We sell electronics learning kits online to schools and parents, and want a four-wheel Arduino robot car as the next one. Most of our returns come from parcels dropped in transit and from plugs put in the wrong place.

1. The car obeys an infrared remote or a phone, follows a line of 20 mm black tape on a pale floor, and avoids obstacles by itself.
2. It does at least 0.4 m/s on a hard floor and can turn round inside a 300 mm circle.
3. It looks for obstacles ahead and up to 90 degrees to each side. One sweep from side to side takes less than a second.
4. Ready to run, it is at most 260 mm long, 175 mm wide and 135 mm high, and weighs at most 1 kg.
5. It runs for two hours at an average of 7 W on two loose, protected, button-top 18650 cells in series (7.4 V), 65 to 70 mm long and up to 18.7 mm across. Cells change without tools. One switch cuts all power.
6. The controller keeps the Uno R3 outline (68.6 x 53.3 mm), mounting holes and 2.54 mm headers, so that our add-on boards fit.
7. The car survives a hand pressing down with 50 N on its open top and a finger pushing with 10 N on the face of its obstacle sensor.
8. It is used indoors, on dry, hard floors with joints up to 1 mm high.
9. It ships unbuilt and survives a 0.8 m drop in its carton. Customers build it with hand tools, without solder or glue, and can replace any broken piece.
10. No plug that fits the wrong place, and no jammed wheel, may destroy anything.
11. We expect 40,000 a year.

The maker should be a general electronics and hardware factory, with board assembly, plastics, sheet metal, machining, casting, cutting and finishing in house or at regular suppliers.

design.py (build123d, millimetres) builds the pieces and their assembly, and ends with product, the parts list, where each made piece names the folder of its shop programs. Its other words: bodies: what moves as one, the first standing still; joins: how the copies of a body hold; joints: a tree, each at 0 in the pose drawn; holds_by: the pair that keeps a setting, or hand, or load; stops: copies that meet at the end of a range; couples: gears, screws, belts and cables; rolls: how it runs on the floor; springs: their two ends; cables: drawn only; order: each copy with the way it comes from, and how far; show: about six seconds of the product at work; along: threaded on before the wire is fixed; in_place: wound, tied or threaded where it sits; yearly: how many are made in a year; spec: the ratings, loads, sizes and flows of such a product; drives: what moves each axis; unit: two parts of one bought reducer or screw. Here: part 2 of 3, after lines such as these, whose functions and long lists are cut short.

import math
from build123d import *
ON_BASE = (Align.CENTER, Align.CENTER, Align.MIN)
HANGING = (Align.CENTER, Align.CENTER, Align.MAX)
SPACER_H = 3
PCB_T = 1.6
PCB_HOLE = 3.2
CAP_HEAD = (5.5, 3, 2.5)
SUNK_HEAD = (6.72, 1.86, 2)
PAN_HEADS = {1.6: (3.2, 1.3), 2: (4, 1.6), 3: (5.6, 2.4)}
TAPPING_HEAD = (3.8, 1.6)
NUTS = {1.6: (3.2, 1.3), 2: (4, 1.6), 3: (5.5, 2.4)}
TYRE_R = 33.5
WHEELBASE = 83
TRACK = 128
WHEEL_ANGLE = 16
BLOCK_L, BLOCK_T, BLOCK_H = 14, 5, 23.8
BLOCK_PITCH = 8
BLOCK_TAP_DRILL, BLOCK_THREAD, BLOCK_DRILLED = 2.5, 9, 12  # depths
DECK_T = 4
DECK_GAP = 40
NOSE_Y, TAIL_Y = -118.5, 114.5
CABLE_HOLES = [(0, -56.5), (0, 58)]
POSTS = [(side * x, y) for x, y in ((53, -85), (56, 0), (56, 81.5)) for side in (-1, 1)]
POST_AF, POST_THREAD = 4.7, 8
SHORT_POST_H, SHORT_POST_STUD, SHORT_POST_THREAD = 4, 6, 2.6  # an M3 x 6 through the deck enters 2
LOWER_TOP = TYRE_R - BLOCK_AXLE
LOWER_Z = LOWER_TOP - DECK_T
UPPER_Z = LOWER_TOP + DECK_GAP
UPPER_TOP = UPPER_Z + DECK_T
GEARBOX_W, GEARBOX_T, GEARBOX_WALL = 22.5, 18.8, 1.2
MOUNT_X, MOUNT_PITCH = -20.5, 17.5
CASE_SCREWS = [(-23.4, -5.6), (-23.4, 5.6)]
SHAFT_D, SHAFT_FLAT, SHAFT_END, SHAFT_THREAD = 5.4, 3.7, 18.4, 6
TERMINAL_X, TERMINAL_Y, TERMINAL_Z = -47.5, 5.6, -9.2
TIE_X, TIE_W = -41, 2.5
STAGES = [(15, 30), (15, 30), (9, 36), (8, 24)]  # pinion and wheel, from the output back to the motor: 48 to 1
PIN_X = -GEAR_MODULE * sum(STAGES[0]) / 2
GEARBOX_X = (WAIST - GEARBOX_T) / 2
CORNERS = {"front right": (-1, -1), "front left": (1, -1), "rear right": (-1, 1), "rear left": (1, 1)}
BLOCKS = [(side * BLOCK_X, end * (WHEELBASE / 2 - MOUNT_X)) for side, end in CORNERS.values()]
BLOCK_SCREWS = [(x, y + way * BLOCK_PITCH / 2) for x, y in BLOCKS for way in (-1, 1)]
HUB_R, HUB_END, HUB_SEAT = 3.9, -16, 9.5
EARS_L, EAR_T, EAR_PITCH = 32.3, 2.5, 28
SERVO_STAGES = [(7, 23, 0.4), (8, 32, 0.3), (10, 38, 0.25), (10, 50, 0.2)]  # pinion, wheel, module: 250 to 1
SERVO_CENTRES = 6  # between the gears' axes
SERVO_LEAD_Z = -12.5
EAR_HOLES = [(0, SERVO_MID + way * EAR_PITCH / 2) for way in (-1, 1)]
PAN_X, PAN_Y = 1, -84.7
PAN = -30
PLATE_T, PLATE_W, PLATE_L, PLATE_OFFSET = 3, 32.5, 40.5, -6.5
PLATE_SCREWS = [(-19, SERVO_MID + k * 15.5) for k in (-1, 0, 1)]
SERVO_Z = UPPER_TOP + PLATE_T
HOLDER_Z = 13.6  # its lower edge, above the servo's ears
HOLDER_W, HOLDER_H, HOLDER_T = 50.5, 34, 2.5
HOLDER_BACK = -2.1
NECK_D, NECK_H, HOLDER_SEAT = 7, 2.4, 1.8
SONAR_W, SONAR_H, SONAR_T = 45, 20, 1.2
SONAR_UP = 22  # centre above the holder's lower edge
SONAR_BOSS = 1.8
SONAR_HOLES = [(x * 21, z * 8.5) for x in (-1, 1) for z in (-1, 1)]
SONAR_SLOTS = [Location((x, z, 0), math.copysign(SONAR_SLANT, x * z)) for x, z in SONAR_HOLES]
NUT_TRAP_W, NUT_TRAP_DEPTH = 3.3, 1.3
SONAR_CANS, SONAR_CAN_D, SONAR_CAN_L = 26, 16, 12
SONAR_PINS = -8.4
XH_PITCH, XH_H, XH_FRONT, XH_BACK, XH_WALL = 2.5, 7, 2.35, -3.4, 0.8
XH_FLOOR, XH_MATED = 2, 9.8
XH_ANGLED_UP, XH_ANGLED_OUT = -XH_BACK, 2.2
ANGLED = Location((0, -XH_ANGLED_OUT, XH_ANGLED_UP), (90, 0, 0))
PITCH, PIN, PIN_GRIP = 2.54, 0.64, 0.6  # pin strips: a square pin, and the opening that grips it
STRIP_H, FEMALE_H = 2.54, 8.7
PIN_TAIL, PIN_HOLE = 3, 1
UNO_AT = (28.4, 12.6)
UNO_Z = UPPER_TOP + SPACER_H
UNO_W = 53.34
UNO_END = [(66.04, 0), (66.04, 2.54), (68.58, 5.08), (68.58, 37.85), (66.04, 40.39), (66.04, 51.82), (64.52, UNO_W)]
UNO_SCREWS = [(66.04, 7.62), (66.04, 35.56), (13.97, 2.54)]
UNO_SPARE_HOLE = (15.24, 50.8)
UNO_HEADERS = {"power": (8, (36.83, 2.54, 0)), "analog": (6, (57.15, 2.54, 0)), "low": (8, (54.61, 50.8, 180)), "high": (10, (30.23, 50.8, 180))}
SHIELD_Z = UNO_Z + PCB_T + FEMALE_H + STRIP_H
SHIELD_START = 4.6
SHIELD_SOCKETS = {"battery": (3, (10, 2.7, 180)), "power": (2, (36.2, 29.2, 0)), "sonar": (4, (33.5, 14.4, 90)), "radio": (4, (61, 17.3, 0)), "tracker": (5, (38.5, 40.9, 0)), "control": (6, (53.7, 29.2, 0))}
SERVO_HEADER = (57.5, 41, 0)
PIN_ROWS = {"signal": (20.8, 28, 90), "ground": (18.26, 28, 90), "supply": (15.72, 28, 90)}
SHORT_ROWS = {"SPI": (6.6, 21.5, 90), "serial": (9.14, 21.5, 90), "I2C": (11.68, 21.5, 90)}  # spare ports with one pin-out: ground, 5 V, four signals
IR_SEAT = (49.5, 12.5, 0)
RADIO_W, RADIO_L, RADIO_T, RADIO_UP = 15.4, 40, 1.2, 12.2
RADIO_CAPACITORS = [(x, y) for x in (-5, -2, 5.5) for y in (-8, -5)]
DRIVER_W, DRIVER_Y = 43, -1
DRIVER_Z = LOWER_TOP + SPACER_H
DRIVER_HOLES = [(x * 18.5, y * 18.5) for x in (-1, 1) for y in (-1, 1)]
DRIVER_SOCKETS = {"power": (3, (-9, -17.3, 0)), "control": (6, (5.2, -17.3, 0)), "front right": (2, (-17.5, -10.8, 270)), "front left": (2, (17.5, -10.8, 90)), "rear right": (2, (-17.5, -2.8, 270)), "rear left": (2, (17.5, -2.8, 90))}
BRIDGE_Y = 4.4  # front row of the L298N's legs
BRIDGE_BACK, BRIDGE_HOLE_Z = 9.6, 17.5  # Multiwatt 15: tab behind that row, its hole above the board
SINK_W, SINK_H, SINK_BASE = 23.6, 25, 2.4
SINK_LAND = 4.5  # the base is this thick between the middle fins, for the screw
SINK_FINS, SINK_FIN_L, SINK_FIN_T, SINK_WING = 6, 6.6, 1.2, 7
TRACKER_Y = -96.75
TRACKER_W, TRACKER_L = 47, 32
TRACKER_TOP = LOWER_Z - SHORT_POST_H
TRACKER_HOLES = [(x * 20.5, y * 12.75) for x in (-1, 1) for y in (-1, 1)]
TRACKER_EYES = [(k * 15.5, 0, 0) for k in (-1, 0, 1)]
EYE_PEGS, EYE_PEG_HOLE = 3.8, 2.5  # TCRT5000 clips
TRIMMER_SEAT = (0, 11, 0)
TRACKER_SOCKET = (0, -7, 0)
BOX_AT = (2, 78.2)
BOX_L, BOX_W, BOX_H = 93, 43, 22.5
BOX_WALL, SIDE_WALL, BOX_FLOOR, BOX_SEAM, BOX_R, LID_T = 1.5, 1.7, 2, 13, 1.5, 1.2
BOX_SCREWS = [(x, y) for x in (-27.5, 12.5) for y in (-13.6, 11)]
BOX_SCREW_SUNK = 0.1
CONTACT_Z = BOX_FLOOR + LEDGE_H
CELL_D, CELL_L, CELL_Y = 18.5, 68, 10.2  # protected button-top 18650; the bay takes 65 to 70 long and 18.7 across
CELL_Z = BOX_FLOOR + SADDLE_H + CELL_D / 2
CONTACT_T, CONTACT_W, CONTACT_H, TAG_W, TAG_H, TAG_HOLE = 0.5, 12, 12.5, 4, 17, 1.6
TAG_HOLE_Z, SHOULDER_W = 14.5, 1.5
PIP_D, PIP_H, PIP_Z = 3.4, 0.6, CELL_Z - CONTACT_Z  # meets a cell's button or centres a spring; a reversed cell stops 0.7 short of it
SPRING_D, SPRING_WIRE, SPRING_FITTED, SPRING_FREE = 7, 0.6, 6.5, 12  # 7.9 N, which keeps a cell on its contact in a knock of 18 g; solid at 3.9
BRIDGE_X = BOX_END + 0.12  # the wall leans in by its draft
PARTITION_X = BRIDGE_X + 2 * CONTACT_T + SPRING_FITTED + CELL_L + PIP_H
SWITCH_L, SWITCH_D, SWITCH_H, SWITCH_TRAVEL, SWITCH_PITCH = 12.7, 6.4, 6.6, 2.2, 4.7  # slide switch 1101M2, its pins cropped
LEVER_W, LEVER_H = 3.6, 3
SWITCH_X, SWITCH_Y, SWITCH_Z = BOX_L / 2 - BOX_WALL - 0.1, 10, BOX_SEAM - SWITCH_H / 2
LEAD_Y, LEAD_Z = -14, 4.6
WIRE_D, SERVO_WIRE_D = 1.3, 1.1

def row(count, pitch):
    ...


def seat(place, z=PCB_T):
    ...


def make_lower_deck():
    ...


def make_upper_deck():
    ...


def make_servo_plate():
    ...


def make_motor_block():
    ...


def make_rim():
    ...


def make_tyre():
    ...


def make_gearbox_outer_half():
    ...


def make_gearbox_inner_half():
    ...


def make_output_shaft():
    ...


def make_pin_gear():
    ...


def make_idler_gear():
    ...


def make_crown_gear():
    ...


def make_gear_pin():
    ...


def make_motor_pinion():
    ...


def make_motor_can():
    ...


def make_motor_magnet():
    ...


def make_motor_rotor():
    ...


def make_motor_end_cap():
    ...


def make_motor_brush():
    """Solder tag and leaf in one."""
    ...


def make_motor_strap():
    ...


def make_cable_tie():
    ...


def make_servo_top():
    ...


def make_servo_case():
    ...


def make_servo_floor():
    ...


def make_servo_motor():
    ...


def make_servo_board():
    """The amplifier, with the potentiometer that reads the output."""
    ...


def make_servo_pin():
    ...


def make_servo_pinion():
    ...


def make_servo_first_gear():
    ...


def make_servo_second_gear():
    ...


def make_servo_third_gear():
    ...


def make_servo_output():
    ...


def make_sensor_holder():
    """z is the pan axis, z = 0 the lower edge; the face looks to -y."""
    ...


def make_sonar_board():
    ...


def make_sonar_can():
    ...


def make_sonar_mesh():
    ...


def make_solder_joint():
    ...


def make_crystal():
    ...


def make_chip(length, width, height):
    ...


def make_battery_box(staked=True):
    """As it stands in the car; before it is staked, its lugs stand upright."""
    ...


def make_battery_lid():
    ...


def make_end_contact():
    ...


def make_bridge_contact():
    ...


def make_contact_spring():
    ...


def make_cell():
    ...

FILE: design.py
def make_switch_body():
    with BuildPart() as body:
        Box(SWITCH_D, SWITCH_L, SWITCH_H, align=(Align.MAX, Align.CENTER, Align.CENTER))
        Box(4, LEVER_W + SWITCH_TRAVEL, LEVER_H + 0.1, mode=Mode.SUBTRACT)
        with Locations(*[(-SWITCH_D - 1.5, y, 0) for y in row(3, SWITCH_PITCH)]):
            Box(3, 0.4, 1.6)
    return body.part


def make_switch_lever():
    with BuildPart() as lever:
        with Locations((-1.95, 0, 0)):
            Box(5.5, LEVER_W, LEVER_H, align=(Align.MIN, Align.CENTER, Align.CENTER))
    return lever.part


def make_lead_tie():
    """Drawn tight round both battery leads behind the wall, it takes a pull on them."""
    with BuildPart() as tie:
        with BuildSketch(Plane.YZ):
            SlotOverall(2 * WIRE_D + 1.7, WIRE_D + 1.6)
            SlotOverall(2 * WIRE_D + 0.1, WIRE_D, mode=Mode.SUBTRACT)
        extrude(amount=-TIE_W)
        with Locations((0, 0, WIRE_D / 2 + 0.4)):
            Box(4, 3.6, 3.2, align=(Align.MAX, Align.CENTER, Align.MIN))
    return tie.part


# ---------------------------------------------------------------- boards

def bare_board(outline, holes):
    with BuildPart() as board:
        extrude(outline, amount=PCB_T)
        with Locations(*holes):
            Hole(PCB_HOLE / 2)
    return board.part


def uno_outline(start):
    with BuildSketch() as outline:
        Polygon((start, 0), *UNO_END, (start, UNO_W), align=None)
        fillet(outline.vertices(), 1)
    return outline.sketch


def rounded_outline(width, length):
    with BuildSketch() as outline:
        RectangleRounded(width, length, 1.5)
    return outline.sketch


def make_controller_board():
    return bare_board(uno_outline(0), [*UNO_SCREWS, UNO_SPARE_HOLE])


def make_shield_board():
    with BuildPart() as board:
        add(bare_board(uno_outline(SHIELD_START), UNO_SCREWS[:2]))
        for ways, place in UNO_HEADERS.values():
            with Locations(seat(place)), GridLocations(PITCH, 0, ways, 1):
                Hole(PIN_HOLE / 2)
    return board.part


def make_driver_board():
    return bare_board(rounded_outline(DRIVER_W, DRIVER_W), DRIVER_HOLES)


def make_tracker_board():
    with BuildPart() as board:
        add(bare_board(rounded_outline(TRACKER_W, TRACKER_L), TRACKER_HOLES))
        with Locations(*[eye[:2] for eye in TRACKER_EYES]), GridLocations(0, EYE_PEGS, 1, 2):
            Hole(EYE_PEG_HOLE / 2)
    return board.part


def sink_outline():
    """Corners of the extruded section; y = 0 is the face for the chip, the fins point to +y."""
    half, corners = SINK_W / 2, []
    for x in row(SINK_FINS, (SINK_W - SINK_FIN_T) / (SINK_FINS - 1))[::-1]:
        right, left = [(flank, SINK_LAND if abs(flank) < 2 else SINK_BASE) for flank in (x + SINK_FIN_T / 2, x - SINK_FIN_T / 2)]
        corners += [right, (right[0], SINK_BASE + SINK_FIN_L), (left[0], SINK_BASE + SINK_FIN_L), left]
    return [(-half, -SINK_WING), (SINK_FIN_T - half, -SINK_WING), (SINK_FIN_T - half, 0), (half - SINK_FIN_T, 0), (half - SINK_FIN_T, -SINK_WING), (half, -SINK_WING), *corners[1:-1]]


def make_heat_sink():
    with BuildPart() as sink:
        with BuildSketch():
            Polygon(*sink_outline(), align=None)
        extrude(amount=SINK_H)
        with Locations(Plane.XZ), Locations((0, BRIDGE_HOLE_Z)):
            Hole(1.5, SINK_LAND)  # M3
    return sink.part


def make_bridge_chip():
    """L298N, Multiwatt 15, about the middle of its front legs."""
    with BuildPart() as chip:
        with Locations((0, BRIDGE_BACK, 3)):
            Box(20, 1.6, 17.5, align=(Align.CENTER, Align.MAX, Align.MIN))
            Box(20, 4.8, 10.7, align=(Align.CENTER, Align.MAX, Align.MIN))
        with Locations(Plane.XZ), Locations((0, BRIDGE_HOLE_Z)):
            Hole(1.85)
        with Locations(*[(x, 5.08, 0) for x in row(7, PITCH)]):
            Box(0.7, 0.5, 3.2, align=ON_BASE)
        with Locations(*[(x, 0, 0) for x in row(8, PITCH)]):
            Box(0.7, 0.5, 3.2, align=ON_BASE)
            with Locations((0, 2.6, 2.7)):
                Box(0.7, 5.2, 0.5, align=ON_BASE)
    return chip.part


def make_socket(ways):
    """JST XH header, about the middle of its pins."""
    length, mid = (ways - 1) * XH_PITCH + 4.9, (XH_FRONT + XH_BACK) / 2
    with BuildPart() as socket:
        with Locations((0, mid, 0)):
            Box(length, XH_FRONT - XH_BACK, XH_H, align=ON_BASE)
            with Locations((0, 0, XH_FLOOR)):
                Box(length - 2 * XH_WALL, XH_FRONT - XH_BACK - 2 * XH_WALL, XH_H, align=ON_BASE, mode=Mode.SUBTRACT)
        with Locations(*[(x, XH_FRONT, 3.2) for x in row(2, (ways - 1) * XH_PITCH + 0.6)]):
            Box(1.2, 2 * XH_WALL, XH_H, align=ON_BASE, mode=Mode.SUBTRACT)  # keyways
        with Locations(*[(x, XH_FRONT - 2, 4.4) for x in row(2, length)]):
            Box(2 * XH_WALL, 1, XH_H, align=ON_BASE, mode=Mode.SUBTRACT)  # slits in the end walls
        with Locations(*[(x, 0, XH_FLOOR) for x in row(ways, XH_PITCH)]):
            Box(PIN, PIN, 4, align=ON_BASE)
        with Locations(*[(x, XH_FRONT, 0) for x in row(ways, XH_PITCH)]):
            Box(1.2, 1.6, 0.8, align=ON_BASE, mode=Mode.SUBTRACT)
    return socket.part


def make_angled_socket(ways):
    """The same header lying on its side, with its mouth to -y."""
    with BuildPart() as socket:
        with Locations(ANGLED):
            add(make_socket(ways))
        for x in row(ways, XH_PITCH):
            with Locations((x, 0, 0)):
                Box(PIN, PIN, XH_ANGLED_UP, align=ON_BASE)
            with Locations((x, PIN / 2, XH_ANGLED_UP)):
                Box(PIN, XH_ANGLED_OUT + 1, PIN, align=(Align.CENTER, Align.MAX, Align.CENTER))
    return socket.part


def make_plug(ways, neck=0):
    """JST XH housing as it sits in its header; with a neck it stands on a module's pins instead of wires."""
    length, mid = (ways - 1) * XH_PITCH + 4.9, (XH_FRONT + XH_BACK) / 2
    with BuildPart() as plug:
        with Locations((0, mid, XH_FLOOR)):
            Box(length - 2 * XH_WALL, XH_FRONT - XH_BACK - 2 * XH_WALL, XH_MATED - XH_FLOOR, align=ON_BASE)
        with Locations((0, mid - 0.4, XH_MATED)):
            Box(length - 0.1, 3.3, 0.9, align=HANGING)  # grip
        with Locations(*[(x, XH_FRONT - XH_WALL, 3.5) for x in row(2, (ways - 1) * XH_PITCH + 0.6)]):
            Box(0.9, 2 * XH_WALL, 5, align=ON_BASE)  # keys
        with Locations(*[(x, 0, XH_FLOOR) for x in row(ways, XH_PITCH)]):
            Box(PIN_GRIP, PIN_GRIP, 4.4, align=ON_BASE, mode=Mode.SUBTRACT)
        with Locations(*[(x, 0, XH_MATED) for x in row(ways, XH_PITCH)]):
            if neck:
                Box(0.9, 0.9, neck, align=ON_BASE)
            else:
                Box(1.7, 1.9, 1.5, align=HANGING, mode=Mode.SUBTRACT)
    return plug.part


def make_strip(ways):
    """The plastic bar of a pin header."""
    with BuildPart() as strip:
        with BuildSketch():
            Rectangle(ways * PITCH, 2.5)
            with GridLocations(PITCH, 2.5, ways + 1, 2):
                Rectangle(0.6, 0.6, rotation=45, mode=Mode.SUBTRACT)
            with GridLocations(PITCH, 0, ways, 1):
                Rectangle(PIN_GRIP, PIN_GRIP, mode=Mode.SUBTRACT)
        extrude(amount=STRIP_H)
    return strip.part


def make_pins(ways, tail=0):
    with BuildPart() as pins:
        with Locations((0, 0, -tail)), GridLocations(PITCH, 0, ways, 1):
            Box(PIN, PIN, tail + STRIP_H + 6, align=ON_BASE)
    return pins.part


def make_male_header(ways):
    with BuildPart() as header:
        add([make_strip(ways), make_pins(ways)])
    return header.part


def make_female_header(ways):
    with BuildPart() as header:
        Box(ways * PITCH, 2.5, FEMALE_H, align=ON_BASE)
        with Locations(*[(x, 0, FEMALE_H) for x in row(ways, PITCH)]):
            Box(PIN_GRIP, PIN_GRIP, 6.5, align=HANGING, mode=Mode.SUBTRACT)
    return header.part


def make_servo_plug():
    with BuildPart() as plug:
        Box(3 * PITCH, 2.6, 14, align=ON_BASE)
        with GridLocations(PITCH, 0, 3, 1):
            Box(PIN_GRIP, PIN_GRIP, 6.5, align=ON_BASE, mode=Mode.SUBTRACT)
        with Locations(*[(x, 0, 14) for x in row(3, PITCH)]):
            Box(1.7, 1.7, 2, align=HANGING, mode=Mode.SUBTRACT)
    return plug.part


def make_ir_receiver():
    with BuildPart() as receiver:
        with GridLocations(PITCH, 0, 3, 1):
            Box(0.5, 0.4, 5, align=ON_BASE)
            Cone(0.9, 0.35, 0.8, align=ON_BASE)  # solder
        with Locations((0, 0, 5)):
            Box(6.4, 3, 7.4, align=ON_BASE)
        fillet(receiver.edges().group_by(Axis.Z)[-1], 0.6)
        with Locations((0, -1.4, 9)):
            Sphere(2.2)
    return receiver.part


def make_line_sensor():
    """TCRT5000: lamp and phototransistor side by side."""
    with BuildPart() as sensor:
        Box(10.2, 5.8, 4.6, align=ON_BASE)
        Box(0.8, 5, 7, align=ON_BASE)
        with GridLocations(0, EYE_PEGS, 1, 2):
            Box(1.5, 1, PCB_T + 0.8, align=HANGING)
        with GridLocations(4.4, 0, 2, 1):
            Cylinder(1.5, 5.4, align=ON_BASE)
            with Locations((0, 0, 5.4)):
                Sphere(1.45)
    return sensor.part


def make_trimmer():
    with BuildPart() as trimmer:
        with Locations((-2.5, -2.5), (2.5, -2.5), (0, 2.5)):
            Box(1.4, 0.4, 3.8, align=ON_BASE)
        with Locations((0, 0, 3.6)):
            Box(6.4, 7, 3, align=ON_BASE)
    return trimmer.part


def make_trimmer_knob():
    with BuildPart() as knob:
        Cylinder(3, 1.7, align=ON_BASE)
        with Locations((0, 0, 1.7)):
            Box(4, 0.8, 2, mode=Mode.SUBTRACT)
            Box(0.8, 4, 2, mode=Mode.SUBTRACT)
    return knob.part


def make_radio_board():
    with BuildPart() as board:
        with Locations((0, 2.4, 0)):
            Box(RADIO_W, RADIO_L, RADIO_T, align=(Align.CENTER, Align.MAX, Align.MIN))
        with Locations(*[(x, 0, RADIO_T) for x in row(4, XH_PITCH)]):
            Cone(0.9, 0.3, 1.4, align=ON_BASE)
        with Locations(*[(x, 0.6) for x in row(2, 13)]):
            Hole(0.6)
    return board.part


def make_radio_module():
    with BuildPart() as module:
        Box(13.4, 27, 0.8, align=ON_BASE)
        with Locations((0, 2.5)), GridLocations(13.4, 1.5, 2, 13):
            Hole(0.4)  # castellated pads
        with Locations((-3, -6.5, 0.8), (2.5, -5.5, 0.8)):
            Box(3, 2.5, 0.7, align=ON_BASE)
    return module.part


# ---------------------------------------------------------------- fasteners

def make_cap_screw(length):
    diameter, height, key = CAP_HEAD
    with BuildPart() as screw:
        Cylinder(diameter / 2, height, align=ON_BASE)
        Cylinder(1.5, length, align=HANGING)
        chamfer(screw.edges().group_by(Axis.Z)[0] + screw.edges().group_by(Axis.Z)[-1], 0.3)
        with BuildSketch(Plane.XY.offset(height)):
            RegularPolygon(key / 2, 6, major_radius=False)
        extrude(amount=-1.6, mode=Mode.SUBTRACT)
    return screw.part


def make_sunk_screw(length):
    diameter, height, key = SUNK_HEAD
    with BuildPart() as screw:
        Cone(1.5, diameter / 2, height, align=HANGING)
        Cylinder(1.5, length, align=HANGING)
        with BuildSketch():
            RegularPolygon(key / 2, 6, major_radius=False)
        extrude(amount=-1.2, mode=Mode.SUBTRACT)
    return screw.part


def make_pan_screw(d, length, head=None):
    diameter, height = head or PAN_HEADS[d]
    with BuildPart() as screw:
        Cylinder(diameter / 2, height, align=ON_BASE)
        fillet(screw.edges().sort_by(Axis.Z)[-1], height / 2)
        Cylinder(d / 2, length, align=HANGING)
        chamfer(screw.edges().sort_by(Axis.Z)[0], d / 8)
        with Locations((0, 0, height)):
            Box(d * 1.1, d / 4, height * 1.2, mode=Mode.SUBTRACT)
            Box(d / 4, d * 1.1, height * 1.2, mode=Mode.SUBTRACT)
    return screw.part


def hexagon_bar(flats, height):
    """Turned from hexagon bar, with its corners chamfered at both ends."""
    with BuildPart() as bar:
        Cylinder(flats * 0.58, height, align=ON_BASE)
        chamfer(bar.edges().filter_by(GeomType.CIRCLE), flats * 0.07)
        with BuildSketch():
            RegularPolygon(flats / 2, 6, major_radius=False)
        extrude(amount=height, mode=Mode.INTERSECT)
    return bar.part


def make_nut(d):
    with BuildPart() as nut:
        add(hexagon_bar(*NUTS[d]))
        Hole(d / 2)
    return nut.part


def make_standoff():
    with BuildPart() as post:
        add(hexagon_bar(POST_AF, DECK_GAP))
        with Locations((0, 0, POST_THREAD / 2), (0, 0, DECK_GAP - POST_THREAD / 2)):
            Cylinder(1.5, POST_THREAD, mode=Mode.SUBTRACT)
    return post.part


def make_short_standoff():
    with BuildPart() as post:
        add(hexagon_bar(POST_AF, SHORT_POST_H))
        Cylinder(1.5, SHORT_POST_STUD, align=HANGING)
        with Locations((0, 0, SHORT_POST_H)):
            Hole(1.5, SHORT_POST_THREAD)
    return post.part


def make_spacer():
    with BuildPart() as spacer:
        Cylinder(3.4, SPACER_H, align=ON_BASE)
        Hole(1.6)
        chamfer(spacer.edges().filter_by(GeomType.CIRCLE), 0.3)
    return spacer.part


# ---------------------------------------------------------------- places

FLIP = Rot(180, 0, 0)
MOUNTS = [Location(Plane(origin=(side * GEARBOX_X, end * WHEELBASE / 2, TYRE_R), x_dir=(0, -end, 0), z_dir=(side, 0, 0))) for side, end in CORNERS.values()]
STAGE_RATIOS = [-wheel / pinion for pinion, wheel in STAGES]
TURNS = [[(WHEEL_ANGLE + 90 * (end + 1)) * math.prod(STAGE_RATIOS[:k]) for k in range(5)] for _, end in CORNERS.values()]  # output, three gears, rotor
OUTPUTS = [mount * Rot(0, 0, turn[0]) for mount, turn in zip(MOUNTS, TURNS)]
ROTORS = [mount * Rot(turn[4], 0, 0) for mount, turn in zip(MOUNTS, TURNS)]
WHEELS = [output * Pos(0, 0, TRACK / 2 - GEARBOX_X) for output in OUTPUTS]
SERVO = Pos(PAN_X, PAN_Y, SERVO_Z)
SERVO_RATIOS = [-wheel / pinion for pinion, wheel, _ in SERVO_STAGES]
SERVO_AXES = [0, -SERVO_CENTRES, 0, -SERVO_CENTRES, -2 * SERVO_CENTRES]
SERVO_TRAIN = [SERVO * Pos(0, y, 0) * Rot(0, 0, PAN * math.prod(SERVO_RATIOS[:k])) for k, y in enumerate(SERVO_AXES)]
HEAD = SERVO_TRAIN[0] * Pos(0, 0, HOLDER_Z)
SONAR = HEAD * Location((0, HOLDER_BACK - HOLDER_T - SONAR_BOSS, SONAR_UP), (90, 0, 0))
SONAR_SOCKET = SONAR * Pos(0, SONAR_PINS, 0) * Rot(0, 180, 0)
UNO = Location((*UNO_AT, UNO_Z), (0, 0, 180))
SHIELD = Location((*UNO_AT, SHIELD_Z), (0, 0, 180))
RADIO = SHIELD * seat(SHIELD_SOCKETS["radio"][1]) * Pos(0, 0, RADIO_UP)
DRIVER = Pos(0, DRIVER_Y, DRIVER_Z)
BRIDGE = DRIVER * Pos(0, BRIDGE_Y, PCB_T)
TRACKER = Pos(0, TRACKER_Y, TRACKER_TOP) * FLIP
BOX = Pos(*BOX_AT, UPPER_TOP)
SWITCH = BOX * Pos(SWITCH_X, SWITCH_Y, SWITCH_Z)
CELL_START = BRIDGE_X + CONTACT_T
CELL_END = CELL_START + PIP_H + CELL_L
# Every keyed plug: its ways and its place
PLUGS = {**{f"shield {name}": (ways, SHIELD * seat(place)) for name, (ways, place) in SHIELD_SOCKETS.items()},
         **{f"driver {name}": (ways, DRIVER * seat(place)) for name, (ways, place) in DRIVER_SOCKETS.items()},
         "sonar": (4, SONAR_SOCKET), "tracker": (5, TRACKER * seat(TRACKER_SOCKET) * ANGLED)}
SOCKETS_OF = {ways: [name for name, (w, _) in PLUGS.items() if w == ways and name != "tracker"] for ways in range(2, 7)}
PLUGS_OF = {ways: [name for name, (w, _) in PLUGS.items() if w == ways and name != "shield radio"] for ways in range(2, 7)}
HEADERS_OF = {ways: [place for w, place in UNO_HEADERS.values() if w == ways] for ways in (6, 8, 10)}


def along_x(x, y, z, way=1):
    return Location(Plane(origin=(x, y, z), x_dir=(0, way, 0), z_dir=(way, 0, 0)))


def point(place, x=0, y=0, z=0):
    return (place * Pos(x, y, z)).position


def heading(place, x=0, y=0, z=0):
    return (point(place, x, y, z) - place.position).normalized()


# ---------------------------------------------------------------- harness: a station is a point with a direction

UP, DOWN = Vector(0, 0, 1), Vector(0, 0, -1)
BUNDLE = Edge.make_spline([Vector(p) for p in ((-14.5, -35, 117.5), (-11.5, -40.5, 114.5), (-8.5, -45, 108), (-4.5, -50.5, 94), (-2, -54.5, 80), (0, -57, 62))])
BUNDLE_PITCH, COIL_R, COIL_TURNS = 1.45, 4.3, 5
BUNDLE_SLOTS = {"control": [(-1, 0), (-0.5, 0.87), (0, 1.73), (-1, 1.73), (-1.5, 0.87), (-2, 0)], "power": [(0.5, 0.87), (0, 0)],
                "tracker": [(1.5, -0.87), (0.5, -0.87), (0, -1.73), (-0.5, -0.87), (-1.5, -0.87)], "sonar": [(1, 0), (2, 0), (1.5, 0.87), (1, 1.73)]}


def in_bundle(t, across, out):
    tangent = BUNDLE.tangent_at(t)
    side = (Vector(1, 0, 0) - tangent * tangent.X).normalized()
    return BUNDLE.position_at(t) + side * across + side.cross(tangent) * -out, tangent


def down_bundle(name, k, marks):
    return [in_bundle(t, *(BUNDLE_PITCH * v for v in BUNDLE_SLOTS[name][k])) for t in marks]


def out_of(plug, k):
    ways, place = PLUGS[plug]
    return point(place, row(ways, XH_PITCH)[k], 0, XH_MATED - 1.5), heading(place, z=1)

def into(plug, k):
    start, way = out_of(plug, k)
    return [(start + way * 3, -way), (start, -way)]


def sweep_between(start, end, leave, arrive):
    """Stations on a smooth curve that keeps the start's direction for about leave, and the end's for about arrive."""
    (a, u), (b, v) = start, end
    curve = Edge.make_bezier(a, a + u * leave, b - v * arrive, b)
    return [(curve.position_at(t), curve.tangent_at(t)) for t in (0.17, 0.34, 0.5, 0.66, 0.83)]


def by_way_of(start, points, end):
    spots = [start[0], *map(Vector, points), end[0]]
    return [start, *[(b, ((b - a).normalized() + (c - b).normalized()).normalized()) for a, b, c in zip(spots, spots[1:], spots[2:])], end]


def wire(colour, stations, d=WIRE_D, on_head=0):
    bodies = ["frame"] * (len(stations) - on_head) + ["head"] * on_head
    return {"d": d, "finish": f"{colour} plastic", "through": [[body, [round(v, 2) for v in p], [round(v, 3) for v in way]] for body, (p, way) in zip(bodies, stations)]}


def over_arch(name, k, marks, straight=3, rise=17):
    start, first = out_of(f"shield {name}", k), down_bundle(name, k, marks)
    clear = (start[0] + UP * straight, UP)
    return [start, clear, *sweep_between(clear, first[0], rise, max(0.45 * (first[0][0] - start[0]).length - 4, 5.5)), *first]


def motor_leads():
    for mount, (name, (side, end)) in zip(MOUNTS, CORNERS.items()):
        for k, (colour, way) in enumerate((("red", 1), ("black", -1))):
            tag = (point(mount, TERMINAL_X, way * TERMINAL_Y, TERMINAL_Z), heading(mount, 0.3, -way, -0.3))
            tied = (point(mount, TIE_X - 1, way * 0.7, -10.15), heading(mount, x=1))
            free = (point(mount, TIE_X + 1.5, way * 0.7, -10.15), heading(mount, x=1))
            passed = (point(mount, MOUNT_X, way * 0.7, -17), heading(mount, x=1))
            plug = into(f"driver {name}", k)
            crest = Vector(side * (17.5 + way * 0.7), (plug[0][0].Y + end * 12), 47.5 + 0.7 * way)
            yield wire(colour, [tag, tied, *by_way_of(free, [point(mount, -30, way * 0.7, -14.8)], passed)[:-1], *by_way_of(passed, [(side * (16.5 + way * 0.7), end * 44, 39), crest], plug[0]), plug[1]])


def driver_leads():
    for name, colours, ways in (("power", ["red", "black"], (0, 2)), ("control", ["black"] * 6, range(6))):
        for k, colour in enumerate(colours):
            upper, plug = over_arch(name, k, (0, 0.15, 0.35, 0.6, 0.8, 1)), into(f"driver {name}", ways[k])
            level = (Vector((upper[-1][0].X + plug[0][0].X) / 2, -38, 48.5 + BUNDLE_SLOTS[name][k][1] * -0.8), Vector(plug[0][0].X / 40, 1, 0).normalized())
            yield wire(colour, [*upper, *sweep_between(upper[-1], level, 8, 9), level, *sweep_between(level, plug[0], 12, 7), *plug])


def tracker_leads():
    for k, colour in enumerate(["black", "red", "black", "black", "black"]):
        upper, plug = over_arch("tracker", k, (0.14, 0.22, 0.35, 0.6, 0.8, 1), 15, 8), into("tracker", 4 - k)
        low = (Vector(upper[-1][0].X * 1.4, upper[-1][0].Y - 1.5, LOWER_TOP), DOWN)
        yield wire(colour, [*upper, low, *sweep_between(low, plug[0], 8, 9), *plug])


def sonar_leads():
    for k in range(4):
        upper, plug = over_arch("sonar", k, (0, 0.15, 0.35, 0.5)), into("sonar", 3 - k)  # Vcc, Trig, Echo, Gnd from the car's right
        slack = (Vector(PAN_X + row(4, BUNDLE_PITCH)[k], -62, 81.5), Vector(0, -1, -0.2).normalized())  # hangs straight behind the pan axis, for 90 degrees each way
        rising = (plug[0][0] - plug[0][1] * 5.5 + DOWN * 5.5, UP)
        yield wire("black", [*upper, slack, rising, *plug], on_head=3)


def servo_leads():
    for k, colour in enumerate(("brown", "red", "orange")):
        start = (point(SHIELD * seat(SERVO_HEADER), row(3, PITCH)[k], 0, STRIP_H + 12), UP)
        steps, spots = 8 * COIL_TURNS + 3, []
        for n in range(-1, steps + 1):
            t, turn = 0.07 + 0.42 * n / steps + 0.018 * (1 - k), math.pi * (1.5 + n / 4)
            spots.append(in_bundle(t, COIL_R * math.cos(turn), COIL_R * math.sin(turn))[0])
        coil = [(b, (c - a).normalized()) for a, b, c in zip(spots, spots[1:], spots[2:])]
        hanging = [in_bundle(t, 1.2 * (1 - k), 4.4) for t in (0.75, 1)]
        inward = [(point(SERVO, pitch * (1 - k), y, SERVO_LEAD_Z + 0.1), Vector(0, -1, 0)) for pitch, y in ((1.2, 10.4), (1.2, 5.4), (2.5, -0.6))]
        yield wire(colour, [start, *sweep_between(start, coil[0], 9, 11), *coil, *hanging, *inward], SERVO_WIRE_D)


def battery_leads():
    def inside(x, y, z, *way):
        return point(BOX, x, y, z), Vector(way).normalized()

    tag_z, pole_x = CONTACT_Z + TAG_HOLE_Z, SWITCH_X - SWITCH_D - 2.2
    yield wire("red", [inside(PARTITION_X, -CELL_Y, tag_z, 1, 0.5, 0), inside(pole_x - 0.1, -3, tag_z, 0.05, 1, 0), inside(pole_x, SWITCH_Y - 6, tag_z, 0, 1, 0), inside(pole_x, SWITCH_Y, SWITCH_Z + 0.8, 0, 0, -1)])
    starts = {"red": [inside(pole_x, SWITCH_Y - SWITCH_PITCH - 0.2, SWITCH_Z, 0, -1, 0), inside(PARTITION_X + 4.4, -8.5, 4.2, 0, -1, -0.1)],
              "black": [inside(PARTITION_X, CELL_Y, tag_z, 1, -0.5, -0.1), inside(PARTITION_X + 3.1, 3.5, 15, 0.05, -1, -0.65), inside(PARTITION_X + 4.1, -7, 7.4, 0.3, -1, -0.55)]}
    loops = {"red": [(56.6, 56, 73.3), (55.3, 35, 80.5), (48, 20, 92), (29, 21, 102.8), (10.5, 25.5, 100), (6, 18, 100.5), (12.5, 11.5, 101)],
             "black": [(58, 56.5, 72.5), (56.8, 35, 79), (50.5, 18.5, 91.5), (30, 20, 104.8), (15, 22.5, 105.8), (12.3, 14.6, 106), (17.2, 10.2, 102.5)]}
    for k, colour in enumerate(starts):
        y = LEAD_Y + 1.4 * k - 0.7
        plug, out = into("shield battery", 2 * k), inside(BOX_L / 2 + 1, y, LEAD_Z, 1, 0, 0)
        yield wire(colour, [*starts[colour], inside(SWITCH_X - TIE_W, y, LEAD_Z, 1, 0, 0), *by_way_of(out, loops[colour], plug[0]), plug[1]])


if __name__ == "__main__":
    outer_half, inner_half, output_shaft, pin_gear, idler_gear = make_gearbox_outer_half(), make_gearbox_inner_half(), make_output_shaft(), make_pin_gear(), make_idler_gear()
    crown_gear, gear_pin, motor_pinion, motor_can, motor_magnet = make_crown_gear(), make_gear_pin(), make_motor_pinion(), make_motor_can(), make_motor_magnet()
    motor_rotor, end_cap, brush, strap, cable_tie = make_motor_rotor(), make_motor_end_cap(), make_motor_brush(), make_motor_strap(), make_cable_tie()
    block, rim, tyre, standoff, short_standoff, spacer = make_motor_block(), make_rim(), make_tyre(), make_standoff(), make_short_standoff(), make_spacer()
    cap_screw = {length: make_cap_screw(length) for length in (6, 10, 14, 30)}
    tapping = {length: make_pan_screw(2, length, TAPPING_HEAD) for length in (6, 12)}
    nut = {d: make_nut(d) for d in NUTS}
    sunk_screw, servo_screw, sonar_screw, wheel_screw = make_sunk_screw(10), make_pan_screw(2, 10), make_pan_screw(1.6, 8), make_pan_screw(2, 20)
    socket, plug = {ways: make_socket(ways) for ways in SOCKETS_OF}, {ways: make_plug(ways) for ways in PLUGS_OF}
    strip = {ways: make_strip(ways) for ways in HEADERS_OF}
    header_pin, female = make_pins(1, PIN_TAIL), {ways: make_female_header(ways) for ways in (*HEADERS_OF, 16)}
    sonar_can, sonar_mesh, sonar_chip, line_sensor = make_sonar_can(), make_sonar_mesh(), make_chip(8.6, 3.9, 1.5), make_line_sensor()
    cell, end_contact, spring, solder_joint = make_cell(), make_end_contact(), make_contact_spring(), make_solder_joint()
    radio_capacitor = make_chip(1.6, 0.8, 0.6)
    block_face = -GEARBOX_T / 2 - BLOCK_T
    assembly = Compound(children=[
        Pos(0, 0, LOWER_Z) * make_lower_deck(),  # Lower deck-1
        Pos(0, 0, UPPER_Z) * make_upper_deck(),  # Upper deck-1
        *[Pos(x, y, LOWER_TOP) * standoff for x, y in POSTS],  # Standoff
        *[Pos(x, y, LOWER_Z) * FLIP * cap_screw[10] for x, y in POSTS],  # Screw M3x10
        *[Pos(x, y, UPPER_TOP) * cap_screw[10] for x, y in POSTS],  # Screw M3x10
        *[Pos(x, y, LOWER_TOP) * block for x, y in BLOCKS],  # Motor block
        *[Pos(x, y, LOWER_Z) * FLIP * cap_screw[10] for x, y in BLOCK_SCREWS],  # Screw M3x10
        *[mount * Pos(MOUNT_X, y, GEARBOX_T / 2) * cap_screw[30] for mount in MOUNTS for y in row(2, MOUNT_PITCH)],  # Screw M3x30
        *[mount * Pos(MOUNT_X, y, block_face) * FLIP * nut[3] for mount in MOUNTS for y in row(2, MOUNT_PITCH)],  # Nut M3
        *[mount * outer_half for mount in MOUNTS],  # Gearbox outer half
        *[mount * inner_half for mount in MOUNTS],  # Gearbox inner half
        *[mount * Pos(x, y, GEARBOX_T / 2 - 2) * tapping[12] for mount in MOUNTS for x, y in CASE_SCREWS],  # Gearbox screw
        *[output * output_shaft for output in OUTPUTS],  # Output shaft
        *[mount * Pos(PIN_X, 0, 0) * Rot(0, 0, turn[1]) * pin_gear for mount, turn in zip(MOUNTS, TURNS)],  # Pin gear
        *[mount * Rot(0, 0, turn[2]) * idler_gear for mount, turn in zip(MOUNTS, TURNS)],  # Idler gear
        *[mount * Pos(PIN_X, 0, 0) * Rot(0, 0, turn[3]) * crown_gear for mount, turn in zip(MOUNTS, TURNS)],  # Crown gear
        *[mount * Pos(PIN_X, 0, 0) * gear_pin for mount in MOUNTS],  # Gear pin
        *[rotor * motor_pinion for rotor in ROTORS],  # Motor pinion
        *[rotor * motor_rotor for rotor in ROTORS],  # Motor rotor
        *[mount * motor_can for mount in MOUNTS],  # Motor can
        *[mount * Rot(angle, 0, 0) * motor_magnet for mount in MOUNTS for angle in (0, 180)],  # Motor magnet
        *[mount * end_cap for mount in MOUNTS],  # Motor end cap
        *[mount * turned * brush for mount in MOUNTS for turned in (Pos(), Pos(2 * TERMINAL_X, 0, 0) * Rot(0, 0, 180))],  # Motor brush
        *[mount * strap for mount in MOUNTS],  # Motor strap
        *[mount * cable_tie for mount in MOUNTS],  # Cable tie
        *[wheel * rim for wheel in WHEELS],  # Rim
        *[wheel * tyre for wheel in WHEELS],  # Tyre
        *[wheel * Pos(0, 0, HUB_SEAT) * wheel_screw for wheel in WHEELS],  # Wheel screw

        DRIVER * make_driver_board(),  # Driver board-1
        BRIDGE * make_bridge_chip(),  # Bridge chip-1
        BRIDGE * Pos(0, BRIDGE_BACK, 0) * make_heat_sink(),  # Heat sink-1
        BRIDGE * Location((0, BRIDGE_BACK - 1.6, BRIDGE_HOLE_Z), (90, 0, 0)) * make_pan_screw(3, 6),  # Sink screw-1
        *[DRIVER * Pos(x, y, -SPACER_H) * spacer for x, y in DRIVER_HOLES],  # Spacer
        *[DRIVER * Pos(x, y, -SPACER_H - DECK_T) * FLIP * cap_screw[14] for x, y in DRIVER_HOLES],  # Screw M3x14
        *[DRIVER * Pos(x, y, PCB_T) * nut[3] for x, y in DRIVER_HOLES],  # Nut M3

        TRACKER * make_tracker_board(),  # Tracker board-1
        *[TRACKER * seat(place) * line_sensor for place in TRACKER_EYES],  # Line sensor
        TRACKER * seat(TRIMMER_SEAT) * make_trimmer(),  # Trimmer-1
        TRACKER * seat(TRIMMER_SEAT, PCB_T + 6.6) * make_trimmer_knob(),  # Trimmer knob-1
        TRACKER * seat(TRACKER_SOCKET) * make_angled_socket(5),  # Angled socket-1
        *[Pos(x, y + TRACKER_Y, TRACKER_TOP) * short_standoff for x, y in TRACKER_HOLES],  # Short standoff
        *[Pos(x, y + TRACKER_Y, LOWER_TOP) * cap_screw[6] for x, y in TRACKER_HOLES],  # Screw M3x6
        *[Pos(x, y + TRACKER_Y, TRACKER_TOP - PCB_T) * FLIP * nut[3] for x, y in TRACKER_HOLES],  # Nut M3

        UNO * make_controller_board(),  # Controller board-1
        *[UNO * Pos(x, y, -SPACER_H) * spacer for x, y in UNO_SCREWS],  # Spacer
        *[UNO * Pos(x, y, PCB_T) * cap_screw[14] for x, y in UNO_SCREWS],  # Screw M3x14
        *[UNO * Pos(x, y, -SPACER_H - DECK_T) * FLIP * nut[3] for x, y in UNO_SCREWS],  # Nut M3
        *[UNO * seat(place) * female[6] for place in HEADERS_OF[6]],  # Female header 6
        *[UNO * seat(place) * female[8] for place in HEADERS_OF[8]],  # Female header 8
        *[UNO * seat(place) * female[10] for place in HEADERS_OF[10]],  # Female header 10

        SHIELD * make_shield_board(),  # Shield board-1
        *[SHIELD * seat(place, 0) * FLIP * Pos(x, 0, 0) * header_pin for ways, places in HEADERS_OF.items() for place in places for x in row(ways, PITCH)],  # Header pin
        *[SHIELD * seat(place, 0) * FLIP * strip[6] for place in HEADERS_OF[6]],  # Header bar 6
        *[SHIELD * seat(place, 0) * FLIP * strip[8] for place in HEADERS_OF[8]],  # Header bar 8
        *[SHIELD * seat(place, 0) * FLIP * strip[10] for place in HEADERS_OF[10]],  # Header bar 10
        SHIELD * seat(PIN_ROWS["signal"]) * female[16],  # Yellow strip 16-1
        SHIELD * seat(PIN_ROWS["ground"]) * female[16],  # Black strip 16-1
        SHIELD * seat(PIN_ROWS["supply"]) * female[16],  # Red strip 16-1
        SHIELD * seat(SHORT_ROWS["SPI"]) * female[6],  # Red strip 6-1
        SHIELD * seat(SHORT_ROWS["serial"]) * female[6],  # Blue strip 6-1
        SHIELD * seat(SHORT_ROWS["I2C"]) * female[6],  # Black strip 6-1
        SHIELD * seat(SERVO_HEADER) * make_male_header(3),  # Servo header-1
        SHIELD * seat(SERVO_HEADER, PCB_T + STRIP_H) * make_servo_plug(),  # Servo plug-1
        SHIELD * seat(IR_SEAT) * make_ir_receiver(),  # Infrared receiver-1
        *[PLUGS[name][1] * socket[2] for name in SOCKETS_OF[2]],  # Socket 2
        *[PLUGS[name][1] * socket[3] for name in SOCKETS_OF[3]],  # Socket 3
        *[PLUGS[name][1] * socket[4] for name in SOCKETS_OF[4]],  # Socket 4
        *[PLUGS[name][1] * socket[5] for name in SOCKETS_OF[5]],  # Socket 5
        *[PLUGS[name][1] * socket[6] for name in SOCKETS_OF[6]],  # Socket 6
        *[PLUGS[name][1] * plug[2] for name in PLUGS_OF[2]],  # Plug 2
        *[PLUGS[name][1] * plug[3] for name in PLUGS_OF[3]],  # Plug 3
        *[PLUGS[name][1] * plug[4] for name in PLUGS_OF[4]],  # Plug 4
        *[PLUGS[name][1] * plug[5] for name in PLUGS_OF[5]],  # Plug 5
        *[PLUGS[name][1] * plug[6] for name in PLUGS_OF[6]],  # Plug 6
        PLUGS["shield radio"][1] * make_plug(4, RADIO_UP - XH_MATED),  # Radio plug-1
        RADIO * make_radio_board(),  # Radio carrier-1
        RADIO * Pos(0, -24, RADIO_T) * make_radio_module(),  # Radio module-1
        RADIO * Pos(0, -20, RADIO_T + 0.8) * make_chip(6, 6, 0.9),  # Radio chip-1
        RADIO * Pos(2, -6.5, RADIO_T) * make_chip(2.9, 1.6, 1.1),  # Radio regulator-1
        *[RADIO * Pos(x, y, RADIO_T) * radio_capacitor for x, y in RADIO_CAPACITORS],  # Radio capacitor

        BOX * make_battery_box(),  # Battery box-1
        BOX * make_battery_lid(),  # Battery lid-1
        *[BOX * Pos(x, y, BOX_FLOOR - BOX_SCREW_SUNK) * sunk_screw for x, y in BOX_SCREWS],  # Box screw
        *[BOX * Pos(x, y, -DECK_T) * FLIP * nut[3] for x, y in BOX_SCREWS],  # Nut M3
        BOX * along_x(BRIDGE_X, 0, CONTACT_Z) * make_bridge_contact(),  # Bridge contact-1
        *[BOX * along_x(PARTITION_X, y, CONTACT_Z, -1) * end_contact for y in (-CELL_Y, CELL_Y)],  # End contact
        BOX * along_x(CELL_START, -CELL_Y, CELL_Z) * spring,  # Contact spring-1
        BOX * along_x(CELL_END, CELL_Y, CELL_Z) * spring,  # Contact spring-2
        BOX * along_x(CELL_START + SPRING_FITTED, -CELL_Y, CELL_Z) * cell,  # Cell-1
        BOX * along_x(CELL_END, CELL_Y, CELL_Z, -1) * cell,  # Cell-2
        SWITCH * make_switch_body(),  # Power switch-1
        SWITCH * Pos(0, -SWITCH_TRAVEL / 2, 0) * make_switch_lever(),  # Switch lever-1
        BOX * Pos(SWITCH_X, LEAD_Y, LEAD_Z) * make_lead_tie(),  # Lead tie-1

        SERVO * Pos(0, 0, -PLATE_T) * make_servo_plate(),  # Servo plate-1
        *[SERVO * Pos(x, y, 0) * cap_screw[10] for x, y in PLATE_SCREWS],  # Screw M3x10
        *[SERVO * Pos(x, y, -PLATE_T - DECK_T) * FLIP * nut[3] for x, y in PLATE_SCREWS],  # Nut M3
        *[SERVO * Pos(x, y, -PLATE_T) * FLIP * servo_screw for x, y in EAR_HOLES],  # Servo screw
        *[SERVO * Pos(x, y, EAR_T) * nut[2] for x, y in EAR_HOLES],  # Nut M2
        SERVO * make_servo_case(),  # Servo case-1
        SERVO * make_servo_top(),  # Servo top-1
        SERVO * make_servo_floor(),  # Servo floor-1
        SERVO * make_servo_motor(),  # Servo motor-1
        SERVO * make_servo_board(),  # Servo potentiometer-1
        SERVO * Pos(0, -SERVO_CENTRES, 0) * make_servo_pin(),  # Servo pin-1
        SERVO_TRAIN[0] * make_servo_output(),  # Servo output-1
        SERVO_TRAIN[1] * make_servo_third_gear(),  # Servo third gear-1
        SERVO_TRAIN[2] * make_servo_second_gear(),  # Servo second gear-1
        SERVO_TRAIN[3] * make_servo_first_gear(),  # Servo first gear-1
        SERVO_TRAIN[4] * make_servo_pinion(),  # Servo pinion-1
        HEAD * make_sensor_holder(),  # Sensor holder-1
        HEAD * Pos(0, 0, HOLDER_SEAT) * tapping[6],  # Holder screw-1
        SONAR * make_sonar_board(),  # Sonar board-1
        *[SONAR * Pos(x, 0, SONAR_T) * sonar_can for x in row(2, SONAR_CANS)],  # Sonar transducer
        *[SONAR * Pos(x, 0, SONAR_T + SONAR_CAN_L - 0.5) * Rot(0, 0, 45) * sonar_mesh for x in row(2, SONAR_CANS)],  # Sonar mesh
        *[SONAR * Pos(x, SONAR_PINS, SONAR_T) * solder_joint for x in row(4, XH_PITCH)],  # Sonar pin
        SONAR * Pos(0, 7.2, SONAR_T) * make_crystal(),  # Sonar crystal-1
        *[SONAR * Pos(x, 2, 0) * FLIP * Rot(0, 0, 90) * sonar_chip for x in row(3, 13)],  # Sonar chip
        *[SONAR * Pos(x, y, SONAR_T) * sonar_screw for x, y in SONAR_HOLES],  # Sonar screw
        *[SONAR * slot * Pos(0, 0, NUT_TRAP_DEPTH - SONAR_BOSS - HOLDER_T) * FLIP * nut[1.6] for slot in SONAR_SLOTS],  # Sonar nut
    ])


# ---------------------------------------------------------------- product

GEARMOTOR = "TT gear motor with 48:1 gearbox, 6 V, 200 rpm, 0.15 N m stalled, tapped steel output shaft"
MICRO_SERVO = "hobby servo micro 9 g with 250:1 gearbox and potentiometer, 5 V, 0.18 N m"
SONAR_UNIT = "HC-SR04 ultrasonic module 5 V"
RADIO_UNIT = "Bluetooth serial module 5 V with keyed plug"
SWITCH_UNIT = "slide switch 1101M2, SPDT, 6 A 28 V DC"
STACK_UNIT = "breakaway pin header at 2.54 mm, 3 A"
TRIMMER_UNIT = "trimmer RM-065 10k"
# Pieces of the units that are bought whole: material, finish, grams, copies in one unit
GEARMOTOR_PIECES = {
    "Gearbox outer half": ("ABS", "#f2dc1c plastic", 2.9, 1), "Gearbox inner half": ("ABS", "#f2dc1c plastic", 3.2, 1), "Gearbox screw": ("steel", "zinc steel", 0.35, 2),
    "Output shaft": ("steel", "steel", 8.4, 1), "Pin gear": ("acetal", "white plastic", 0.6, 1), "Idler gear": ("acetal", "white plastic", 0.8, 1),
    "Crown gear": ("acetal", "white plastic", 0.4, 1), "Gear pin": ("steel", "steel", 0.4, 1), "Motor pinion": ("acetal", "white plastic", 0.1, 1),
    "Motor rotor": ("steel", "steel", 6, 1), "Motor can": ("steel", "zinc steel", 6.7, 1), "Motor magnet": ("ferrite", "dark grey", 2.2, 2),
    "Motor end cap": ("nylon", "white plastic", 0.9, 1), "Motor brush": ("phosphor bronze", "copper", 0.06, 2), "Motor strap": ("PVC", "clear", 0.4, 1)}
SERVO_PIECES = {
    "Servo case": ("PC", "translucent #2444d6 plastic", 1.4, 1), "Servo top": ("PC", "translucent #2444d6 plastic", 0.6, 1), "Servo floor": ("PC", "translucent #2444d6 plastic", 0.4, 1),
    "Servo motor": ("steel", "zinc steel", 4, 1), "Servo potentiometer": ("FR4", "dark green plastic", 1.5, 1), "Servo pin": ("steel", "steel", 0.07, 1),
    "Servo output": ("acetal", "white plastic", 0.45, 1), "Servo third gear": ("acetal", "white plastic", 0.25, 1), "Servo second gear": ("acetal", "white plastic", 0.12, 1),
    "Servo first gear": ("acetal", "white plastic", 0.12, 1), "Servo pinion": ("acetal", "white plastic", 0.05, 1)}
SONAR_PIECES = {
    "Sonar board": ("FR4", "#12609c plastic", 2.2, 1), "Sonar transducer": ("aluminium", "aluminium", 2.2, 2), "Sonar mesh": ("nylon", "#303236 plastic", 0.05, 2),
    "Sonar crystal": ("steel", "nickel", 0.5, 1), "Sonar chip": ("epoxy", "black plastic", 0.13, 3), "Sonar pin": ("brass", "nickel", 0.012, 4)}
RADIO_PIECES = {
    "Radio plug": ("nylon", "white plastic", 0.5, 1), "Radio carrier": ("FR4", "#2a7fb4 plastic", 1.6, 1), "Radio module": ("FR4", "#35ab9a plastic", 0.7, 1), "Radio chip": ("epoxy", "#4a4c52 plastic", 0.1, 1),
    "Radio regulator": ("epoxy", "black plastic", 0.015, 1), "Radio capacitor": ("ceramic", "#b9a98a plastic", 0.004, 6)}
# The headers that stack the shield on the controller (pins, bar, socket), and its coloured socket strips (strip, ways)
STACK_HEADERS = [([f"Header pin-{k}" for k in range(first, first + ways)], f"Header bar {ways}-{copy}", f"Female header {ways}-{copy}") for first, ways, copy in ((1, 6, 1), (7, 8, 1), (15, 8, 2), (23, 10, 1))]
STRIPS = [(f"{colour} strip {ways}", ways) for ways, colours in ((16, ("Yellow", "Black", "Red")), (6, ("Red", "Blue", "Black"))) for colour in colours]
SOCKET = {name: f"Socket {ways}-{k}" for ways, names in SOCKETS_OF.items() for k, name in enumerate(names, 1)} | {"tracker": "Angled socket-1"}
PLUG = {name: f"Plug {ways}-{k}" for ways, names in PLUGS_OF.items() for k, name in enumerate(names, 1)} | {"shield radio": "Radio plug-1"}
GEAR_TRAIN = [("wheel", "Output shaft", 0), ("pin gear", "Pin gear", PIN_X), ("idler", "Idler gear", 0), ("crown", "Crown gear", PIN_X), ("rotor", "Motor pinion", PIN_X)]
SERVO_GEARS = [("head", "Servo output-1"), ("servo third gear", "Servo third gear-1"), ("servo second gear", "Servo second gear-1"), ("servo first gear", "Servo first gear-1"), ("servo rotor", "Servo pinion-1")]


def copies(piece, first, last):
    return [f"{piece}-{k}" for k in range(first, last + 1)]


def unit(pieces, number=1):
    return [copy for name, (*_, count) in pieces.items() for copy in copies(name, (number - 1) * count + 1, number * count)]


def bought(name, material, finish, grams, **more):
    return {"bought": name, "material": material, "finish": finish, "grams": grams, **more}


def made(name, material, finish, **more):
    return {name: {"folder": name.lower().replace(" ", "_"), "material": material, "finish": finish, **more}}


def m3(start, end, male=False):
    return {"male": male, "d": 3, "pitch": 0.5, "from": list(start), "to": list(end)}


def put(names, way=(0, 0, 1), travel=30):
    return {"put": [names] if isinstance(names, str) else names, "from": [round(v, 4) for v in way], "travel": travel}


def plug_in(*names):
    return [put(PLUG[name], heading(PLUGS[name][1], z=1), 10) for name in names]


def thread_up(name, foot, end=NOSE_Y):
    """A plug whose lead lies under the upper deck: from that end of the car at the height foot, up through the cable hole and down into its socket."""
    plug, hole, lift = PLUGS[name][1].position, Vector(CABLE_HOLES[0]), 20
    return {"put": [PLUG[name]], "path": [[0, 0, lift], [hole.X - plug.X, hole.Y - plug.Y, 0], [0, 0, foot - plug.Z - lift], [0, end + math.copysign(10, end) - hole.Y, 0]]}


def drive_steps(k, name):
    out, pair = heading(MOUNTS[k - 1], z=1), (2 * k - 1, 2 * k)
    return [
        {"group": f"{name} drive", "steps": [
            {"put": unit(GEARMOTOR_PIECES, k)}, {"put": [f"Cable tie-{k}"], "in_place": "tied"}, put(f"Motor block-{k}", -out, 15),
            put(copies("Screw M3x30", *pair), out, 35), put(copies("Nut M3", *pair), -out, 10)]},
        put(f"@{name} drive"), put(copies("Screw M3x10", 11 + 2 * k, 12 + 2 * k), DOWN, 12)]


def wheel_steps(k, name):
    out = heading(MOUNTS[k - 1], z=1)
    return [{"group": f"{name} wheel", "steps": [{"put": [f"Rim-{k}"]}, put(f"Tyre-{k}", out)]}, put(f"@{name} wheel", out, 35), put(f"Wheel screw-{k}", out)]


FACE = heading(SONAR, z=1)
product = {
    "name": "Four-wheel Arduino robot car",
    "yearly": 40000,
    "pieces": {
        **made("Lower deck", "PC", "#17181b plastic"),
        **made("Upper deck", "acrylic", "#17181b plastic"),
        **made("Servo plate", "acrylic", "#17181b plastic"),
        **made("Motor block", "aluminium 6061-T6", "aluminium", threads=[m3((0, y, 0), (0, y, BLOCK_THREAD)) for y in row(2, BLOCK_PITCH)]),
        **made("Rim", "ABS", "#f7e30f plastic"),
        **made("Tyre", "rubber NR", "#2c2e33 rubber"),
        **made("Sensor holder", "ABS", "#17181b plastic"),
        **made("Battery box", "ABS", "#1b1c20 plastic", set=True),
        **made("Battery lid", "ABS", "#1b1c20 plastic"),
        **made("Bridge contact", "steel DC01", "nickel"),
        **made("End contact", "steel DC01", "nickel"),
        **made("Contact spring", "spring steel", "nickel"),
        **made("Heat sink", "aluminium 6063-T6", "black anodised aluminium", threads=[m3((0, 0, BRIDGE_HOLE_Z), (0, SINK_LAND, BRIDGE_HOLE_Z))]),
        **made("Controller board", "FR4", "black"),
        **made("Shield board", "FR4", "black"),
        **made("Driver board", "FR4", "black"),
        **made("Tracker board", "FR4", "black"),
        **{name: bought(sold_as, *facts[:3]) for sold_as, pieces in ((GEARMOTOR, GEARMOTOR_PIECES), (MICRO_SERVO, SERVO_PIECES), (SONAR_UNIT, SONAR_PIECES), (RADIO_UNIT, RADIO_PIECES)) for name, facts in pieces.items()},
        "Output shaft": bought(GEARMOTOR, *GEARMOTOR_PIECES["Output shaft"][:3],
                               threads=[{"male": False, "d": 2, "pitch": 0.4, "from": [0, 0, way * SHAFT_END], "to": [0, 0, way * (SHAFT_END - SHAFT_THREAD)]} for way in (1, -1)]),
        "Cell": bought("18650 lithium-ion cell 3.7 V 2.2 Ah with protection board and PTC thermistor", "steel", "#2b86d9 plastic", 45),
        "Power switch": bought(SWITCH_UNIT, "steel", "zinc steel", 0.8),
        "Switch lever": bought(SWITCH_UNIT, "acetal", "black plastic", 0.05),
        "Bridge chip": bought("L298N dual H-bridge 46 V 2 A, Multiwatt 15", "epoxy", "black plastic", 5.5),
        "Line sensor": bought("TCRT5000 reflective sensor", "PC", "#14161f plastic", 0.35),
        "Trimmer": bought(TRIMMER_UNIT, "nylon", "#1e90e0 plastic", 0.3),
        "Trimmer knob": bought(TRIMMER_UNIT, "nylon", "white plastic", 0.05),
        "Infrared receiver": bought("infrared receiver 38 kHz 5 V", "epoxy", "nickel", 0.4),
        **{f"Socket {ways}": bought(f"JST XH header B{ways}B-XH-A, 3 A", "nylon", "white plastic", round(0.14 * ways, 2)) for ways in SOCKETS_OF},
        "Angled socket": bought("JST XH header S5B-XH-A, 3 A", "nylon", "white plastic", 0.8),
        **{f"Plug {ways}": bought(f"JST XH plug XHP-{ways} with crimped contacts, 3 A", "nylon", "white plastic", round(0.13 * ways, 2)) for ways in PLUGS_OF},
        "Servo plug": bought("servo lead plug 1x3, 2.54 mm pitch", "nylon", "black plastic", 0.5),
        **{name: bought(f"{name.split()[0].lower()} socket strip, {ways} ways at 2.54 mm, 3 A", "PBT", f"{name.split()[0].lower()} plastic", round(0.09 * ways, 2)) for name, ways in STRIPS},
        "Header pin": bought(STACK_UNIT, "brass", "nickel", 0.04),
        **{f"Header bar {ways}": bought(STACK_UNIT, "PBT", "black plastic", round(0.02 * ways, 2)) for ways in HEADERS_OF},
        "Servo header": bought("servo header, 3 ways at 2.54 mm, 3 A", "PBT", "white plastic", 0.15),
        **{f"Female header {ways}": bought(f"socket strip, {ways} ways at 2.54 mm, 3 A", "PBT", "black plastic", round(0.09 * ways, 2)) for ways in HEADERS_OF},
        "Cable tie": bought("cable tie 2.5 wide, cut short", "nylon", "white plastic", 0.1, flexible=True),
        "Lead tie": bought("cable tie 2.5 wide, cut short", "nylon", "white plastic", 0.08),

        "Standoff": bought("hexagon standoff M3 x 40, female-female, 4.7 across flats, brass", "brass", "brass", 5.5,
                           threads=[m3((0, 0, 0), (0, 0, POST_THREAD)), m3((0, 0, DECK_GAP), (0, 0, DECK_GAP - POST_THREAD))]),
        "Short standoff": bought("male-female hexagon standoff M3 x 4 + 6, 4.7 across flats, brass", "brass", "brass", 0.8,
                                 threads=[m3((0, 0, -0.5), (0, 0, -SHORT_POST_STUD), True), m3((0, 0, SHORT_POST_H), (0, 0, SHORT_POST_H - SHORT_POST_THREAD))]),
        "Spacer": bought("round spacer M3 x 3, bore 3.2, outside 6.8, nylon", "nylon", "white plastic", 0.1),
        **{f"Screw M3x{length}": {"bought": f"ISO4762 M3x{length}", "finish": "stainless steel"} for length in (6, 10, 14, 30)},
        **{name: {"bought": size, "finish": "stainless steel"} for name, size in {
            "Nut M3": "ISO4032 M3", "Nut M2": "ISO4032 M2", "Sonar nut": "ISO4032 M1.6", "Box screw": "ISO10642 M3x10", "Sink screw": "ISO7045 M3x6",
            "Servo screw": "ISO7045 M2x10", "Sonar screw": "ISO7045 M1.6x8", "Wheel screw": "ISO7045 M2x20", "Holder screw": "TAPPING 2x6"}.items()},
    },
    "bodies": {
        "frame": ["Lower deck-1"],
        **{f"{name} wheel": [f"Output shaft-{k}", f"Rim-{k}", f"Tyre-{k}", f"Wheel screw-{k}"] for k, name in enumerate(CORNERS, 1)},
        **{f"{name} {body}": [f"{piece}-{k}"] for k, name in enumerate(CORNERS, 1) for body, piece, _ in GEAR_TRAIN[1:4]},
        **{f"{name} rotor": [f"Motor rotor-{k}", f"Motor pinion-{k}"] for k, name in enumerate(CORNERS, 1)},
        "head": ["Servo output-1", "Sensor holder-1", "Holder screw-1", *unit(SONAR_PIECES), *copies("Sonar screw", 1, 4), *copies("Sonar nut", 1, 4), SOCKET["sonar"], PLUG["sonar"]],
        **{body: [copy] for body, copy in SERVO_GEARS[1:]},
        "switch": ["Switch lever-1"],
    },
    "joins": [
        *[[f"Tyre-{k}", f"Rim-{k}", "press"] for k in range(1, 5)],  # stretched on between the flanges
        *[[f"Cable tie-{k}", f"Motor strap-{k}", "tie"] for k in range(1, 5)],
        *[[SOCKET[name], f"{name.split()[0].capitalize()} board-1", "solder"] for name in PLUGS],
        # Plugs and the shield are pushed on by hand, are held by their spring contacts and pull off again
        *[[PLUG[name], SOCKET[name], "press"] for name in PLUGS],
        *[[f"{name}-1", "Shield board-1", "solder"] for name, _ in STRIPS],
        *[join for upper, bar, lower in STACK_HEADERS for pin in upper for join in ([pin, "Shield board-1", "solder"], [pin, bar, "press"], [pin, lower, "press"])],
        *[[lower, "Controller board-1", "solder"] for *_, lower in STACK_HEADERS],
        *[[copy, "Tracker board-1", "solder"] for copy in (*copies("Line sensor", 1, 3), "Trimmer-1")],
        ["Servo header-1", "Shield board-1", "solder"],
        ["Servo plug-1", "Servo header-1", "press"],  # pulls off like the other plugs
        ["Infrared receiver-1", "Shield board-1", "solder"],
        ["Bridge chip-1", "Driver board-1", "solder"],
        ["Contact spring-1", "Bridge contact-1", "solder"],
        ["Contact spring-2", "End contact-2", "solder"],
        *[["Battery box-1", copy, "stake"] for copy in ("Bridge contact-1", *copies("End contact", 1, 2), "Power switch-1")],
        ["Battery lid-1", "Battery box-1", "snap"],  # pressed down behind the latch, it slides 2 mm toward the switch and lifts off
    ],
